**Kick-off: raised floor bay for computer rooms**

Data centre and control room contractors want a raised access floor that drains static. They run cables and cooling air below it and open it often. We will make one repeating bay: a solid floor panel with four height-adjustable corner pedestals and whatever frame it needs.

**Volume and cost**
- 100,000 bays a year.
- Factory cost below 60 dollars a bay.

**Fit**
- 600 x 600 mm, the usual access floor grid, with bays repeating in both directions.
- Door thresholds put the finished floor 165 mm above the slab. Slabs are out of level by up to 20 mm either way.
- At least 95 mm clear below the floor structure everywhere between pedestals, for cable trays.
- Gaps between panels never above 2 mm.
- Pedestals are glued to the slab or held by M6 anchors, one of which takes the earth lead. Our adhesive needs a foot outline of at least 8,000 mm².

**Loads**
- 3 kN on a 25 mm square anywhere on the panel, sinking no more than 2.5 mm. Three times that without collapse.
- 14 kN/m² spread over the panel.
- 20 kN straight down on a pedestal.
- With panels out, anything left spanning the opening must bear a 1.8 kN footstep.

**Use**
- One technician lifts any panel straight up with a suction lifter, without disturbing its neighbours. Panel mass 16 kg at most.
- What remains must stay in line with any number of panels out.
- Height can be set to within 0.5 mm, by hand or with ordinary spanners, and holds under fan vibration.

**Environment**
- Dry, indoors, occupied.
- The load-bearing structure must not burn.
- Resistance from walking surface to earth between 10⁶ and 10⁹ ohm, with all structural metal joined to earth.

Materials, processes and suppliers are open.

**Design reasoning**

**What the loads ask for**

I design a little above the brief: 3.55 kN at a point, 16 kN/m² spread (5.8 kN on 0.36 m²), 22.5 kN on a pedestal and 2 kN on a bare frame member. Four panels meet at each pedestal. If each carries its point load at that corner, the pedestal sees 4 x 3.55 = 14.2 kN, so the pedestal's own load governs.

The floor must reach 145 to 185 mm above the slab. At 145 mm, with 95 mm kept clear below, only 50 mm is left for panel and frame together.

**Sinking the panel into its frame**

Pedestals alone would be the cheapest support. But a sliding stud with 0.2 mm of play over 27 mm of guide can lean 0.4 degrees. That moves a head 75 mm above the guide by about 0.55 mm, and nothing would square the heads with panels out. So four stringers tie the heads into a grid.

A panel about 36 mm thick lying on 32 mm stringers would leave 77 mm clear with the floor at 145 mm. I hang the panel between the stringers instead. Only its thin rim passes over them, and its deep border stands on the pedestal heads. Panel and stringers then take 35.7 mm together.

The pan is 578 mm wide at the rim, in a 579 mm opening. Its walls slope 3 degrees, so it enters easily and the stringers' sides keep it from sliding.

**A shell filled with cement**

Chipboard is light and cheap, but it burns. A ribbed aluminium casting of some 8 kg would take about 24 dollars of metal at 3 dollars a kilogram, 40% of the cost target. I choose a welded steel shell with a cement core. It holds about 6.8 kg of sheet steel, the cheapest metal that will do.

The pan is 1.2 mm DC01 and the top sheet 0.8 mm DC01. In bending, the sheet is squeezed and the pan stretched. An 8 x 8 field of domes, 64 mm apart, rises 17 mm from the pan's floor to the sheet. Each has a 12 mm flat crown to spot weld. Domes and core carry the shear between the two skins, and the core backs the sheet against castors.

Dome height is limited by stretch. From floor to crown, 32 mm of sheet becomes about 38 mm, or 20%. Domes 4 mm taller would need about 27%, close to where DC01 tears.

The core fills about 4.7 litres. Ordinary mortar at 2,100 kg/m³ would weigh 9.9 kg and bring the panel to 17.5 kg. Foamed cement weighs 6.5 kg and the panel 14.1 kg.

**Which surface touches first**

The pan is 32.2 mm deep and the stringers are 32 mm high. Two 0.06 mm powder coats leave 0.08 mm under the rim. The corners therefore seat first, bare steel on zinc, with 35 N on each. Under load the rim comes down and shares the work. This asks for a pan depth of 32.2 +0.1/-0 and a stringer height of 32 +0/-0.1.

**A path for static**

The covering is 1.5 mm dissipative laminate. Charge passes through conductive glue and powder coat into the shell, then from the bare corners to the heads. The stringers' ends and screw dimples are masked bare too. Stud, nut, tube and base lead on to the earth lead at an anchor.

A conductive PVC angle protects each edge. Its skirt tapers from 1.2 to 0.4 mm to guide the panel past its neighbours, and ends 0.5 mm above the stringer, so it carries no load.

**Height without turning the head**

A stud screwed into a threaded tube would need its whole head turned, which is impossible once the stringers are on. Here an M16 stud slides in a plain bore, and a nut resting on the tube's end jacks it up 2 mm a turn. One flat of the nut gives 0.33 mm. A second nut jams against the first.

The lowest floor is 142.2 mm and the travel 50 mm. At the top, 27 mm of stud is still in the guide.

On a plain thread the nut could be run on until none of that was left, and the head could tip under someone. So once both nuts are on, two opposite flats, 6 mm long and 0.6 mm deep, are pressed into the thread where the travel ends. They lie 14.8 mm apart, and the crushed crests all but fill the groove. The nut's thread, about 14 mm across inside, runs up against them. The head still lifts out by hand, but its nut can't carry it too high.

At 22.5 kN the tube's neck, 20 mm outside and 16.2 mm inside, has 108 mm² and sees 208 MPa. The nut's countersink, up to 17.3 mm wide, leaves 79 mm² of seat and 285 MPa. The stud's 157 mm² sees 143 MPa.

**Stringers and heads**

A stringer is a 21 x 32 mm tube with a 1.5 mm wall, in S235. With 2 kN at the middle of 550 mm, the moment is 275,000 N mm. Over a section modulus of about 1,220 mm³ that gives 225 MPa, just under the 235 MPa yield. A 1.2 mm wall would see about 270 MPa.

The head plate is 75 mm square and 3 mm thick. Outside the stringers it leaves a 27 mm square for each panel corner.

**Processes at this volume**

- **Pan:** blanked, drawn in two stages, restruck to set its depth, trimmed and pierced. It needs sloped walls and generous radii.
- **Top sheet, base plate, head plate:** stamped from strip. The 2 mm base is embossed for stiffness.
- **Stringer:** dimpled flat, closed in a die, seam welded and drilled; its cut ends are deburred.
- **Tube and stud:** cold formed from C10C wire. At 400,000 of each, this avoids machining and serves the cost target.
- **Covering and trim:** routed sheet, and extrusion sawn with mitres.

Pedestal pieces are zinc plated after welding; stringers and shell are powder coated.

**Bought parts**

Each pedestal takes two ISO 4035 M16 nuts, and each stringer two DIN 965 M6 x 40 screws. Two 16 mm nylon plugs close the pan's fill and vent holes. The core is a pumped lightweight cement.

**Order of assembly**

1. Spot weld the top sheet to the pan, cut the rim to size and coat the shell.
2. Pump in the core, plug both holes and let it cure.
3. Glue on the covering, then the four trims.
4. Weld tube to base and stud to head, and plate both.
5. Run the lock nut, then the levelling nut, onto the stud, press the two stop flats into the thread below them and drop the stud into the tube.
6. Fix the pedestals on the grid, level the heads and jam the lock nuts.
7. Screw on the stringers at 3 N m and lay the panel.

**Check against the brief**

- **Cost:** not costed as a whole. Sheet steel with cement, cold-formed pedestal pieces and stock fasteners serve it. Deburring the stringers and pressing the stop flats work against it. Staying below 60 dollars isn't shown until every piece and operation is priced.
- **Grid:** met; the panel is 599.75 mm square.
- **Floor height, 145 to 185 mm:** met, with 142.2 to 192.2 mm.
- **Clear height:** met, 109 mm with the floor at 145 mm, and 101 mm under the screws' tips.
- **Panel gaps:** to be tested. Nominally 0.25 mm. Two panels pushed apart by 0.65 mm each, both 0.25 mm undersize, leave 1.8 mm, so only 0.2 mm remains for errors in the frame. Those must be summed, and the pan widened if they come to more.
- **Foot and anchors:** met. The outline is about 8,990 mm², with four 8 mm holes for M6 anchors.
- **3 kN point load:** to be tested. I estimate 1.3 mm of sinking at 3.55 kN.
- **Three times the point load:** to be tested; not worked out. Before release it must be, for 9 kN at the middle, at an edge and at a corner.
- **14 kN/m²:** to be tested. I estimate 1.0 mm at 16 kN/m².
- **20 kN on a pedestal:** to be tested. The nut seat, at 253 MPa, relies on the strength gained in cold forming, so the tube's drawing must demand it.
- **1.8 kN footstep:** to be tested. At mid-span the stringer sees 203 MPa, below yield, but a step beside a pedestal puts nearly all 1.8 kN on one side of the head plate, which may take a set. Its bending has to be worked out, and the 3 mm plate thickened if it yields.
- **Panel mass and lifting:** met, 14.1 kg, straight up with no screws undone.
- **Frame in line with panels out:** to be tested. The stringers fix the heads' spacing, but with one screw at each end only clamping resists racking. If the joints slip, the head plate needs lugs beside the stringers.
- **Height setting:** met, 0.33 mm a flat. Holding under vibration is to be tested, and so is the spanner torque that the stop flats withstand.
- **Structure must not burn:** met by steel and cement. The covering, trims and plugs can burn but carry no structure.
- **Dry, occupied rooms:** open. Zinc and powder coat resist rust there, but electroplated zinc can grow conductive whiskers, which cooling air carries into computers. The pedestals and the stringers' screws need a conductive finish that grows none.
- **Static and earth:** the metal path is continuous; the resistance is to be tested.

Two more weak spots stay open. The corner seats depend on tenths of a millimetre: with the rim 0.1 mm higher, I estimate a 300 MPa peak in the head plate, enough for a slight set before the rim lands. The two depth tolerances together allow 0.2 mm, so they must be tightened or the head plate strengthened. And denting under castors depends on the core's bond to the shell, which rolling tests on cured panels must prove.

design.py (build123d, millimetres) builds the pieces and their assembly, and ends with product, the parts list, where each made piece names the folder of its shop programs. Its other words: bodies: what moves as one, the first standing still; joins: how the copies of a body hold; joints: a tree, each at 0 in the pose drawn; after: joints that move first; holds_by: the pair that keeps a setting, or hand, or load; stops: copies that meet at the end of a range; couples: gears, screws, belts and cables; order: each copy with the way it comes from, and how far; show: about six seconds of the product at work; stands: false if it is held, hung or bolted down; mounted: what a wall, door or bench holds; comes_out: pulls right out; in_place: wound, tied or threaded where it sits; carries: the load of its use; yearly: how many are made in a year; spec: the ratings, loads, sizes and flows of such a product; tools: tool points with their payload.

FILE: design.py
"""One bay of a raised access floor: a cement-filled steel panel on four stringers and four pedestals."""
from functools import cache
from math import radians, sqrt, tan

from build123d import *


GRID = 600
PANEL = GRID - 0.25  # mates with the next panel on the standard 600 mm access floor grid

# Base plate
BASE_W, BASE_T, BASE_R = 95, 2, 6
ANCHOR_D, ANCHOR_PITCH = 8, 73  # clear M6 floor anchors, one of which takes the earth lead
BOSS_D, BOSS_H, BOSS_SLOPE, BOSS_FILLET = 76, 2, 35, 1
SEAT_D = 29  # the tube stands at slab level, inside the boss
BEADS, BEAD_R, BEAD_W, BEAD_ARC = 4, 24, 3.5, 46  # curved beads, sunk back to the slab
DRAIN_D = 8  # drains the plating bath

# Tube
TUBE_D = 25
TUBE_L, TUBE_T = 80, 2
NECK_D, SHOULDER_Z, NECK_Z, NECK_BLEND = 20, 62, 71, 6
FUNNEL_Z, GUIDE_Z, NECK_PLAY = 44, 50, 0.2  # the bore narrows to a long guide for the stud
FOOT_W = 1.5
LAND_W, LAND_H = 1.5, 0.5  # a ring projection under it takes the welding current

# Stud, ISO metric M16, with a levelling nut and a lock nut, both ISO 4035
STUD_D, STUD_PITCH, STUD_L, STUD_POINT = 16, 2, 100, 1.5
COLLAR_D, COLLAR_H = 28, 3  # backs the head plate out to the stringers' ends
RUNOUT = 2.5
SPIGOT_D, SPIGOT_CROWN = 11, 1.5
NUT_AF, NUT_H, NUT_CHAMFER = 24, 8, 1.5
ADJUST = 50
STOP_H, STOP_DEEP = 6, 0.6  # two flats, pressed into the thread once both nuts are on, stop the levelling nut there

# Head plate
HEAD_W, HEAD_T, HEAD_R = 75, 3, 4
SPIGOT_HOLE = SPIGOT_D + 0.5
CORNER_D, CORNER_PITCH = 5, 58
SCREW_AT = 25  # four ISO metric M6 holes, from the pedestal's axis
BUSH_H = 1.2  # drawn collars under them lengthen the thread

# Stringer and its DIN 965 M6 screw
STRINGER_W, STRINGER_H, STRINGER_L = 21, 32, 570
STRINGER_T, STRINGER_R = 1.5, 1.2
STRINGER_CHAMFER = 0.3  # breaks both cut ends for the hand, outside and inside
DIMPLE_D = 12.4  # a pressed cone of 90 degrees seats the whole of the screw's head
SCREW_D, SCREW_PITCH, SCREW_L, SCREW_CLEAR = 6, 1, 40, 6.6
SCREW_HEAD_D, SCREW_HEAD_H = 11, 3
RECESS_D, RECESS_H, RECESS_W = 6.6, 3, 1.2

# Panel
COVER_T = 1.5
TRIM_W, TRIM_CHAMFER = 5, 0.3
TRIM_T, TRIM_TIP = 1.2, 0.4  # its skirt tapers, and leads the panel in between its neighbours
TRIM_CLEAR = 0.3  # the skirt ends above the flange's underside and carries no load
GLUE = 0.15  # at the steel's edge, which sets the panel's size, and round the covering
TOP_T, SHEET_R = 0.8, 2
PAN_T, PAN_W, PAN_R, PAN_DRAFT = 1.2, 578, 12, 3
PAN_FILLET, FLANGE_FILLET = 5, 2.4  # the flange's radius clears the stringer's corner
RIM_GAP = 0.2  # two coats take 0.12 of it: the corners seat first, and the flange under a light load
STEP_W, STEP_R, STEP_SLOPE, FLOOR_DEPTH = 540, 40, 55, 17  # from the deep border up to the floor
DOMES, DOME_PITCH, DOME_R, CROWN_D = 8, 64, 30, 12
FILL_D = 16  # the cement is pumped in at one hole until it shows at the other
PLUG_HEAD, PLUG_TALL, PLUG_CROWN, PLUG_DEEP = 20, 1.5, 0.3, 9  # a stock snap-in plug shuts each
PLUG_PANEL_MIN, PLUG_PANEL_MAX, PLUG_WALL, PLUG_FINGERS = 0.8, 3.2, 1.14, 6
PLUG_ROOM = 17  # what it displaces of the wet cement

SCREW_SPAN = GRID - 2 * SCREW_AT
DIMPLE_H = (DIMPLE_D - SCREW_CLEAR) / 2
SHEET_W = PANEL - 2 * (TRIM_T + GLUE)
COVER_W = PANEL - 2 * (TRIM_W + GLUE)
RIM_T = PAN_T + TOP_T
PAN_DEPTH = STRINGER_H + RIM_GAP  # the deep border stands on the head plates
FILL_AT = [(way * DOME_PITCH * (DOMES / 2 - 1),) * 2 for way in (-1, 1)]  # between the four domes of opposite corners
NUT_Z = BASE_T + TUBE_L
HEAD_Z = NUT_Z + 2 * NUT_H + RUNOUT + COLLAR_H
STRINGER_Z = HEAD_Z + HEAD_T
FLANGE_Z = STRINGER_Z + PAN_DEPTH
FLOOR_Z = FLANGE_Z + RIM_T + COVER_T
UP = (Align.CENTER, Align.CENTER, Align.MIN)
DOWN = (Align.CENTER, Align.CENTER, Align.MAX)


def level_edges(part, z, reach=(0, GRID)):
    """The edges that lie flat at this height, within a square ring about the axis."""
    flat = part.edges().filter_by(lambda e: all(abs((e @ u).Z - z) < 1e-4 for u in (0, 0.4, 1)))
    return flat.filter_by(lambda e: reach[0] < max(abs((e @ 0.5).X), abs((e @ 0.5).Y)) < reach[1])


def base_form(inset, width):
    """All that lies under the base plate's upper face (inset 0) or under its underside (inset BASE_T)."""
    run, shift = BOSS_H / tan(radians(BOSS_SLOPE)), inset * tan(radians(BOSS_SLOPE) / 2)
    foot, top = BASE_T - inset, BASE_T + BOSS_H - inset
    with BuildPart() as form:
        with Locations((0, 0, foot)):
            Box(width, width, 10, align=DOWN)
            Cone(BOSS_D / 2 - shift, BOSS_D / 2 - shift - run, BOSS_H, align=UP)
            Cone(SEAT_D / 2 + shift, SEAT_D / 2 + shift + run, BOSS_H, align=UP, mode=Mode.SUBTRACT)
        with BuildSketch(-Plane.XY.offset(top)):
            for angle in range(0, 360, 360 // BEADS):
                arc = Edge.make_circle(BEAD_R, start_angle=angle - BEAD_ARC / 2, end_angle=angle + BEAD_ARC / 2)
                SlotArc(arc, BEAD_W + 2 * (run + shift))
        extrude(amount=BOSS_H, taper=90 - BOSS_SLOPE, mode=Mode.SUBTRACT)
        fillet(level_edges(form, top), BOSS_FILLET + BASE_T - inset)
        fillet(level_edges(form, foot, (0, BOSS_D / 2 + 1)), BOSS_FILLET + inset)
    return form.part


def make_base_plate():
    upper, under = base_form(0, 2 * BASE_W), base_form(BASE_T, 2 * BASE_W)
    with BuildPart() as base:
        with BuildSketch():
            RectangleRounded(BASE_W, BASE_W, BASE_R)
            Circle(DRAIN_D / 2, mode=Mode.SUBTRACT)
            with GridLocations(ANCHOR_PITCH, ANCHOR_PITCH, 2, 2):
                Circle(ANCHOR_D / 2, mode=Mode.SUBTRACT)
        extrude(amount=2 * (BASE_T + BOSS_H), both=True)
        add(upper, mode=Mode.INTERSECT)
        add(under, mode=Mode.SUBTRACT)
    return base.part


def make_tube():
    outer, inner = TUBE_D / 2, TUBE_D / 2 - TUBE_T
    neck, bore, land = NECK_D / 2, (STUD_D + NECK_PLAY) / 2, inner + LAND_H
    with BuildPart() as tube:
        with BuildSketch(Plane.XZ) as profile:
            with BuildLine():
                Polyline((outer, LAND_H + FOOT_W), (outer, SHOULDER_Z), (neck, NECK_Z), (neck, TUBE_L), (bore, TUBE_L), (bore, GUIDE_Z),
                         (inner, FUNNEL_Z), (inner, LAND_H), (land, 0), (land + LAND_W, 0), (outer + FOOT_W, LAND_H))
                RadiusArc((outer + FOOT_W, LAND_H), (outer, LAND_H + FOOT_W), -FOOT_W)
            make_face()
            fillet(profile.vertices().filter_by(lambda v: GUIDE_Z + 1 < v.Y < TUBE_L - 1), NECK_BLEND)
        revolve()
    return tube.part


def make_stud():
    r, spigot = STUD_D / 2, SPIGOT_D / 2
    with BuildPart() as stud:
        with BuildSketch(Plane.XZ):
            with BuildLine():
                Polyline((0, HEAD_T + SPIGOT_CROWN), (0, -STUD_L), (r - STUD_POINT, -STUD_L), (r, STUD_POINT - STUD_L), (r, -COLLAR_H),
                         (COLLAR_D / 2, -COLLAR_H), (COLLAR_D / 2, 0), (spigot, 0), (spigot, HEAD_T))
                TangentArc((0, HEAD_T + SPIGOT_CROWN), (spigot, HEAD_T), tangent=(1, 0))
            make_face()
        revolve()
        with Locations(*[(0, side * r, NUT_Z - HEAD_Z - ADJUST) for side in (-1, 1)]):
            Box(STUD_D, 2 * STOP_DEEP, STOP_H, align=DOWN, mode=Mode.SUBTRACT)
    return stud.part


def make_nut():
    flat, corner = NUT_AF / 2, NUT_AF / sqrt(3) + 0.05
    with BuildPart() as nut:
        with BuildSketch():
            RegularPolygon(flat, 6, major_radius=False)
        extrude(amount=NUT_H)
        with BuildSketch(Plane.XZ):
            Polygon((STUD_D / 2, 0), (flat, 0), (corner, NUT_CHAMFER), (corner, NUT_H - NUT_CHAMFER), (flat, NUT_H),
                    (STUD_D / 2, NUT_H), align=None)
        revolve(mode=Mode.INTERSECT)
    return nut.part


def make_head_plate():
    with BuildPart() as head:
        with BuildSketch():
            RectangleRounded(HEAD_W, HEAD_W, HEAD_R)
        extrude(amount=HEAD_T)
        Hole(SPIGOT_HOLE / 2)
        with PolarLocations(SCREW_AT, 4):
            Cylinder((SCREW_D + HEAD_T) / 2, BUSH_H, align=DOWN)
            Hole(SCREW_D / 2)
        with GridLocations(CORNER_PITCH, CORNER_PITCH, 2, 2):
            Hole(CORNER_D / 2)
    return head.part


def make_stringer():
    with BuildPart() as stringer:
        with BuildSketch(Plane.YZ):
            with Locations((0, STRINGER_H / 2)):
                RectangleRounded(STRINGER_W, STRINGER_H, STRINGER_R + STRINGER_T)
                RectangleRounded(STRINGER_W - 2 * STRINGER_T, STRINGER_H - 2 * STRINGER_T, STRINGER_R, mode=Mode.SUBTRACT)
        extrude(amount=STRINGER_L / 2, both=True)
        chamfer(stringer.faces().filter_by(Axis.X).edges(), STRINGER_CHAMFER)
        with GridLocations(SCREW_SPAN, 0, 2, 1):
            for top, mode in ((STRINGER_H - STRINGER_T, Mode.ADD), (STRINGER_H, Mode.SUBTRACT)):
                with Locations((0, 0, top)):
                    Cone(SCREW_CLEAR / 2, DIMPLE_D / 2, DIMPLE_H, align=DOWN, mode=mode)
            Hole(SCREW_CLEAR / 2)
    return stringer.part


def make_screw():
    cone = (SCREW_HEAD_D - SCREW_D) / 2
    with BuildPart() as screw:
        Cylinder(SCREW_D / 2, SCREW_L, align=DOWN)
        Cylinder(SCREW_HEAD_D / 2, SCREW_HEAD_H - cone, align=DOWN)
        with Locations((0, 0, -SCREW_HEAD_H)):
            Cone(SCREW_D / 2, SCREW_HEAD_D / 2, cone, align=UP)
        with BuildSketch(Plane.XZ):
            Polygon((-RECESS_D / 2, 0), (-RECESS_W, -RECESS_H), (RECESS_W, -RECESS_H), (RECESS_D / 2, 0), align=None)
        wing = extrude(amount=RECESS_W / 2, both=True, mode=Mode.SUBTRACT)
        add(wing, rotation=(0, 0, 90), mode=Mode.SUBTRACT)
    return screw.part


def dome(inset):
    """The room under one dome. Its flat crown is spot welded to the top sheet."""
    centre, floor = -sqrt(DOME_R ** 2 - CROWN_D ** 2 / 4), inset - FLOOR_DEPTH
    with BuildPart() as room:
        with BuildSketch(Plane.XZ) as profile:
            with Locations((0, centre)):
                Circle(DOME_R + inset)
            with Locations((0, floor - 1)):
                Rectangle(DOME_PITCH, FLOOR_DEPTH + 1, align=(Align.MIN, Align.MIN), mode=Mode.INTERSECT)
                Rectangle(DOME_PITCH / 2 - 0.1, 1, align=(Align.MIN, Align.MIN))
            fillet(profile.vertices().group_by(Axis.Y)[1].sort_by(Axis.X)[0], PAN_FILLET - inset)
        revolve()
    return room.part


@cache
def pan_form(inset, width=GRID):
    """All that lies over the pan's underside (inset 0) or over its inside (inset PAN_T)."""
    wall, step = inset * tan(radians(90 - PAN_DRAFT) / 2), inset * tan(radians(STEP_SLOPE) / 2)
    floor, bottom, room = inset - FLOOR_DEPTH, inset - PAN_DEPTH, dome(inset)
    with BuildPart() as form:
        with Locations((0, 0, inset)):
            Box(width, width, 10, align=UP)
        with BuildSketch(-Plane.XY.offset(inset)):
            RectangleRounded(PAN_W - 2 * wall, PAN_W - 2 * wall, PAN_R - wall)
        extrude(amount=PAN_DEPTH, taper=PAN_DRAFT)
        with BuildSketch(Plane.XY.offset(bottom)):
            RectangleRounded(STEP_W + 2 * step, STEP_W + 2 * step, STEP_R + step)
        extrude(amount=PAN_DEPTH - FLOOR_DEPTH, taper=90 - STEP_SLOPE, mode=Mode.SUBTRACT)
        fillet(level_edges(form, bottom), PAN_FILLET - inset)
        fillet(level_edges(form, floor), PAN_FILLET - PAN_T + inset)
        fillet(level_edges(form, inset, (0, PAN_W / 2 + 1)), FLANGE_FILLET + inset)
        with GridLocations(DOME_PITCH, DOME_PITCH, DOMES, DOMES):
            add(room, mode=Mode.SUBTRACT)
    return form.part


def make_pan():
    under, inside = pan_form(0), pan_form(PAN_T)
    with BuildPart() as pan:
        with BuildSketch():
            RectangleRounded(SHEET_W, SHEET_W, SHEET_R)
            with Locations(*FILL_AT):
                Circle(FILL_D / 2, mode=Mode.SUBTRACT)
        extrude(amount=PAN_DEPTH + 1, both=True)
        add(under, mode=Mode.INTERSECT)
        add(inside, mode=Mode.SUBTRACT)
    return pan.part


def make_core():
    inside = pan_form(PAN_T)
    with BuildPart() as core:
        add(inside)
        split(bisect_by=Plane.XY.offset(PAN_T), keep=Keep.BOTTOM)
        with Locations(*[(x, y, -FLOOR_DEPTH) for x, y in FILL_AT]):
            Cylinder(PLUG_ROOM / 2, PLUG_DEEP, align=UP, mode=Mode.SUBTRACT)
    return core.part


def make_fill_plug():
    ball = (PLUG_HEAD ** 2 / 4 + PLUG_CROWN ** 2) / (2 * PLUG_CROWN)
    shank, barb = FILL_D / 2 - 0.05, FILL_D / 2 + 0.2 + FILL_D * 0.01
    with BuildPart() as plug:
        with Locations((0, 0, PLUG_TALL / 2)):
            Cylinder(PLUG_HEAD / 2, PLUG_TALL)
        with Locations((0, 0, PLUG_TALL - ball)):
            Sphere(ball, mode=Mode.INTERSECT)  # the head's crown
        with Locations((0, 0, -PLUG_DEEP / 2)):
            Cylinder(shank - 0.5, PLUG_DEEP)
        with Locations((0, 0, -PLUG_PANEL_MIN / 4)):
            Cylinder(shank, PLUG_PANEL_MIN / 2)
        with Locations((0, 0, -(PLUG_PANEL_MIN / 2 + PLUG_PANEL_MAX + 0.6) / 2)):
            Cone(barb, shank, PLUG_PANEL_MAX + 0.6 - PLUG_PANEL_MIN / 2)  # long ramp: wedges behind thin and thick panels
        with Locations((0, 0, -(PLUG_PANEL_MAX + 0.6 + PLUG_DEEP) / 2)):
            Cone(shank - 0.5, barb, PLUG_DEEP - PLUG_PANEL_MAX - 0.6)
        with Locations((0, 0, -PLUG_DEEP / 2)):
            Cylinder(shank - PLUG_WALL, PLUG_DEEP, mode=Mode.SUBTRACT)
        with Locations((0, 0, -PLUG_DEEP / 2 - 0.4)):
            with PolarLocations(FILL_D / 2, PLUG_FINGERS):
                Box(FILL_D * 0.5, 0.8 + FILL_D * 0.06, PLUG_DEEP - 0.8, mode=Mode.SUBTRACT)  # slots between the fingers
    return plug.part


def make_top_sheet():
    with BuildPart() as sheet:
        with BuildSketch():
            RectangleRounded(SHEET_W, SHEET_W, SHEET_R)
        extrude(amount=TOP_T)
    return sheet.part


def make_covering():
    with BuildPart() as covering:
        Box(COVER_W, COVER_W, COVER_T, align=UP)
    return covering.part


# An angle: the broad leg lies on the top sheet, flush beside the covering, and the skirt hides the steel's edge.
TRIM_TOP = RIM_T + COVER_T
TRIM_SECTION = [(TRIM_T - TRIM_TIP, TRIM_CLEAR), (TRIM_T, TRIM_CLEAR), (TRIM_T, RIM_T), (TRIM_W, RIM_T), (TRIM_W, TRIM_TOP),
                (TRIM_CHAMFER, TRIM_TOP), (0, TRIM_TOP - TRIM_CHAMFER), (0, RIM_T)]


def make_edge_trim():
    with BuildPart() as trim:
        with BuildSketch(Plane.YZ):
            Polygon(*TRIM_SECTION, align=None)
        extrude(amount=PANEL / 2, both=True)
        for end in (-1, 1):
            split(bisect_by=Plane((end * PANEL / 2, 0, 0), z_dir=(-end, -1, 0)))
    return trim.part


CORNERS = [(-GRID / 2, -GRID / 2), (GRID / 2, -GRID / 2), (GRID / 2, GRID / 2), (-GRID / 2, GRID / 2)]
SIDES = [Rot(0, 0, 90 * n) for n in range(4)]

if __name__ == "__main__":
    base, tube, stud, nut, head = make_base_plate(), make_tube(), make_stud(), make_nut(), make_head_plate()
    stringer, screw, plug, trim = make_stringer(), make_screw(), make_fill_plug(), make_edge_trim()
    screw_z = STRINGER_Z + STRINGER_H - (DIMPLE_D - SCREW_D) / 2 + SCREW_HEAD_H
    assembly = Compound(children=[
        *[Pos(x, y, 0) * base for x, y in CORNERS],  # Base plate
        *[Pos(x, y, BASE_T) * tube for x, y in CORNERS],  # Tube
        *[Pos(x, y, NUT_Z) * Rot(0, 0, 30) * nut for x, y in CORNERS],  # Nut
        *[Pos(x, y, NUT_Z + NUT_H) * Rot(0, 0, 30) * nut for x, y in CORNERS],  # Lock nut
        *[Pos(x, y, HEAD_Z) * stud for x, y in CORNERS],  # Stud
        *[Pos(x, y, HEAD_Z) * head for x, y in CORNERS],  # Head plate
        *[side * Pos(0, -GRID / 2, STRINGER_Z) * stringer for side in SIDES],  # Stringer
        *[side * Pos(end * SCREW_SPAN / 2, -GRID / 2, screw_z) * screw for side in SIDES for end in (-1, 1)],  # Screw
        Pos(0, 0, FLANGE_Z) * make_pan(),  # Pan-1
        Pos(0, 0, FLANGE_Z) * make_core(),  # Core-1
        *[Pos(x, y, FLANGE_Z - FLOOR_DEPTH) * Rot(180, 0, 0) * plug for x, y in FILL_AT],  # Fill plug
        Pos(0, 0, FLANGE_Z + PAN_T) * make_top_sheet(),  # Top sheet-1
        Pos(0, 0, FLANGE_Z + RIM_T) * make_covering(),  # Covering-1
        *[side * Pos(0, -PANEL / 2, FLANGE_Z) * trim for side in SIDES],  # Edge trim
    ])


def copies(name, count=4):
    return [f"{name}-{n + 1}" for n in range(count)]


FOUR = range(1, 5)
ABOVE, BELOW = [0, 0, 1], [0, 0, -1]
OUTWARD = [[0, -1, 0], [1, 0, 0], [0, 1, 0], [-1, 0, 0]]
NUT_TRAVEL = 360 * ADJUST / STUD_PITCH  # degrees
SLACKEN = -360 * (RUNOUT - STUD_PITCH) / STUD_PITCH  # the lock nut backs off to the thread's end
SHOWN = 0.6 * NUT_TRAVEL
product = {
    "name": "Raised access floor bay",
    "yearly": 100000,
    # Earth bond: the pan's four corners and the stringers' ends and dimples are masked bare. The panel's weight and the
    # screws press them on the zinc heads, and stud, nut, tube and base lead on to the earth lead at an anchor.
    # Static reaches the shell through dissipative laminate, conductive glue, PVC and epoxy powder ("black paint")
    "pieces": {
        "Base plate": {"folder": "base_plate", "material": "steel DC01", "finish": "zinc steel"},
        "Tube": {"folder": "tube", "material": "cold-heading steel C10C", "finish": "zinc steel"},
        "Nut": {"bought": "ISO4035 M16", "material": "steel", "finish": "zinc steel"},
        "Lock nut": {"bought": "ISO4035 M16", "material": "steel", "finish": "zinc steel"},
        "Stud": {"folder": "stud", "material": "cold-heading steel C10C", "finish": "zinc steel",
                 "threads": [{"male": True, "d": STUD_D, "pitch": STUD_PITCH, "from": [0, 0, -STUD_L], "to": [0, 0, -COLLAR_H - STUD_PITCH]}]},
        "Head plate": {"folder": "head_plate", "material": "mild steel S235", "finish": "zinc steel"},
        "Stringer": {"folder": "stringer", "material": "mild steel S235", "finish": "black paint"},
        # Run in to 3 N m, as it clamps a hollow tube; the panel's rim lies over its head and keeps it in.
        "Screw": {"bought": "DIN 965 M6x40 countersunk screw, cross recess", "material": "steel", "finish": "zinc steel", "grams": 8,
                  "threads": [{"male": True, "d": SCREW_D, "pitch": SCREW_PITCH, "from": [0, 0, -SCREW_HEAD_H], "to": [0, 0, -SCREW_L]}]},
        "Pan": {"folder": "pan", "material": "steel DC01", "finish": "black paint"},
        "Core": {"bought": "lightweight cement mortar, pumped in", "material": "cement", "finish": "grey", "grams": 6500},
        "Fill plug": {"bought": "hole plug 16 mm, flat head 20, panel 0.8 to 3.2", "material": "pa66", "finish": "black plastic", "grams": 1},
        "Top sheet": {"folder": "top_sheet", "material": "steel DC01", "finish": "black paint"},
        "Covering": {"folder": "covering", "material": "phenolic laminate", "finish": "#a9adb0 plastic"},
        "Edge trim": {"folder": "edge_trim", "material": "PVC", "finish": "black plastic"},
    },
    "bodies": {
        "feet": copies("Base plate") + copies("Tube"),
        "grid": copies("Stud") + copies("Head plate") + copies("Stringer") + copies("Screw", 8),
        **{f"nut {n}": [f"Nut-{n}"] for n in FOUR},
        **{f"lock {n}": [f"Lock nut-{n}"] for n in FOUR},
        "panel": ["Pan-1", "Core-1", "Top sheet-1", "Covering-1"] + copies("Fill plug", 2) + copies("Edge trim"),
    },
    "joins": [
        *[[f"Tube-{n}", f"Base plate-{n}", "weld"] for n in FOUR],  # ring projection weld
        *[[f"Stud-{n}", f"Head plate-{n}", "weld"] for n in FOUR],  # ring weld round the spigot's end
        ["Top sheet-1", "Pan-1", "weld"],  # spot welds at each dome and along the flange, made before the rim is cut to size
        *[[plug, "Pan-1", "snap"] for plug in copies("Fill plug", 2)],
        ["Covering-1", "Top sheet-1", "glue"],
        *[[trim, "Top sheet-1", "glue"] for trim in copies("Edge trim")],
    ],

    # Each nut turns on its tube's end and jacks its stud; the lock nut is then run down and jammed on it.
    "joints": [
        {"name": "height", "type": "slide", "on": "feet", "moves": "grid", "at": [*CORNERS[0], NUT_Z], "axis": ABOVE,
         "range": [0, ADJUST], "comes_out": True},
        *[{"name": f"nut {n}", "type": "hinge", "on": "feet", "moves": f"nut {n}", "at": [*CORNERS[n - 1], NUT_Z], "axis": BELOW,
           "range": [0, NUT_TRAVEL], "holds_by": [f"Lock nut-{n}", f"Nut-{n}"],
           "after": {f"lock {k}": SLACKEN for k in FOUR}} for n in FOUR],
        *[{"name": f"lock {n}", "type": "screw", "on": "grid", "moves": f"lock {n}", "at": [*CORNERS[n - 1], NUT_Z + NUT_H], "axis": BELOW,
           "pitch": STUD_PITCH, "range": [SLACKEN, NUT_TRAVEL], "after": {"nut 1": NUT_TRAVEL}} for n in FOUR],
        {"name": "lift", "type": "slide", "on": "grid", "moves": "panel", "at": [0, 0, FLANGE_Z], "axis": ABOVE, "range": [0, 200], "comes_out": True},
    ],

    "stops": [{"joint": "lift", "at": 0, "between": ["Pan-1", "Head plate-1"]}],
    "couples": [{"follows": "height", "drive": "nut 1", "ratio": STUD_PITCH / 360, "between": ["Stud-1", "Nut-1"]},
                *[{"follows": f"nut {n}", "drive": "height", "ratio": 360 / STUD_PITCH, "between": [f"Nut-{n}", f"Stud-{n}"]} for n in FOUR[1:]]],
    "order": [
        {"put": copies("Base plate")},
        {"put": copies("Tube"), "from": ABOVE, "travel": 30},
        *[step for n in FOUR for step in (
            {"group": f"head {n}", "steps": [{"put": [f"Stud-{n}"]},
                                             {"put": [f"Head plate-{n}"], "from": ABOVE, "travel": 20},
                                             {"put": [f"Lock nut-{n}"], "from": BELOW, "travel": STUD_L},
                                             {"put": [f"Nut-{n}"], "from": BELOW, "travel": STUD_L}]},
            {"put": [f"@head {n}"], "from": ABOVE, "travel": STUD_L})],
        {"put": copies("Stringer"), "from": ABOVE, "travel": 40},
        {"put": copies("Screw", 8), "from": ABOVE, "travel": SCREW_L + 10},
        {"group": "panel", "steps": [
            {"put": ["Pan-1"]},
            {"put": ["Top sheet-1"], "from": ABOVE, "travel": 30},
            {"put": ["Core-1"], "in_place": "poured"},
            {"put": copies("Fill plug", 2), "from": BELOW, "travel": 30},
            {"put": ["Covering-1"], "from": ABOVE, "travel": 30},
            *[{"put": [trim], "from": way, "travel": 20} for trim, way in zip(copies("Edge trim"), OUTWARD)]]},
        {"put": ["@panel"], "from": ABOVE, "travel": 60},
    ],
    "show": [
        {"move": {"lift": 200, **{f"lock {n}": SLACKEN for n in FOUR}}, "seconds": 1.5},
        {"move": {"nut 1": SHOWN}, "seconds": 2},
        {"move": {f"lock {n}": SHOWN for n in FOUR}, "seconds": 1.5},
        {"move": {"lift": 0}, "seconds": 1.5},
    ],
    "carries": [{"on": ["Covering-1"], "newtons": 5800}],  # 16 kN/m2
    "stands": False,
    "mounted": copies("Base plate"),  # they stand by themselves, and in service are bonded or anchored to the slab
    "spec": {
        "size": [GRID + BASE_W, GRID + BASE_W, FLOOR_Z], "grams": 19000, "watts": 0,
        "mates": [["Head plate-1", "M6"]],
        "swap": {"pull": ABOVE, "grip": "Covering-1", "tools": True},  # only the 14 kg panel, with a suction lifter
        # the rated point load: at the middle, at an edge and at a corner
        "loads": [*[{"on": "Covering-1", "newtons": 3550, "way": BELOW, "at": [x, y, FLOOR_Z]}
                    for x, y in ((0, 0), (0, -STEP_W / 2), (-STEP_W / 2, -STEP_W / 2))],
                  # proof loads, which may leave no more than a slight set
                  {"on": "Stringer-1", "newtons": 2000, "way": BELOW, "at": [0, -GRID / 2, STRINGER_Z + STRINGER_H]},
                  {"on": "Stud-1", "newtons": 22500, "way": BELOW, "at": [*CORNERS[0], STRINGER_Z + SPIGOT_CROWN]}],
    },
}
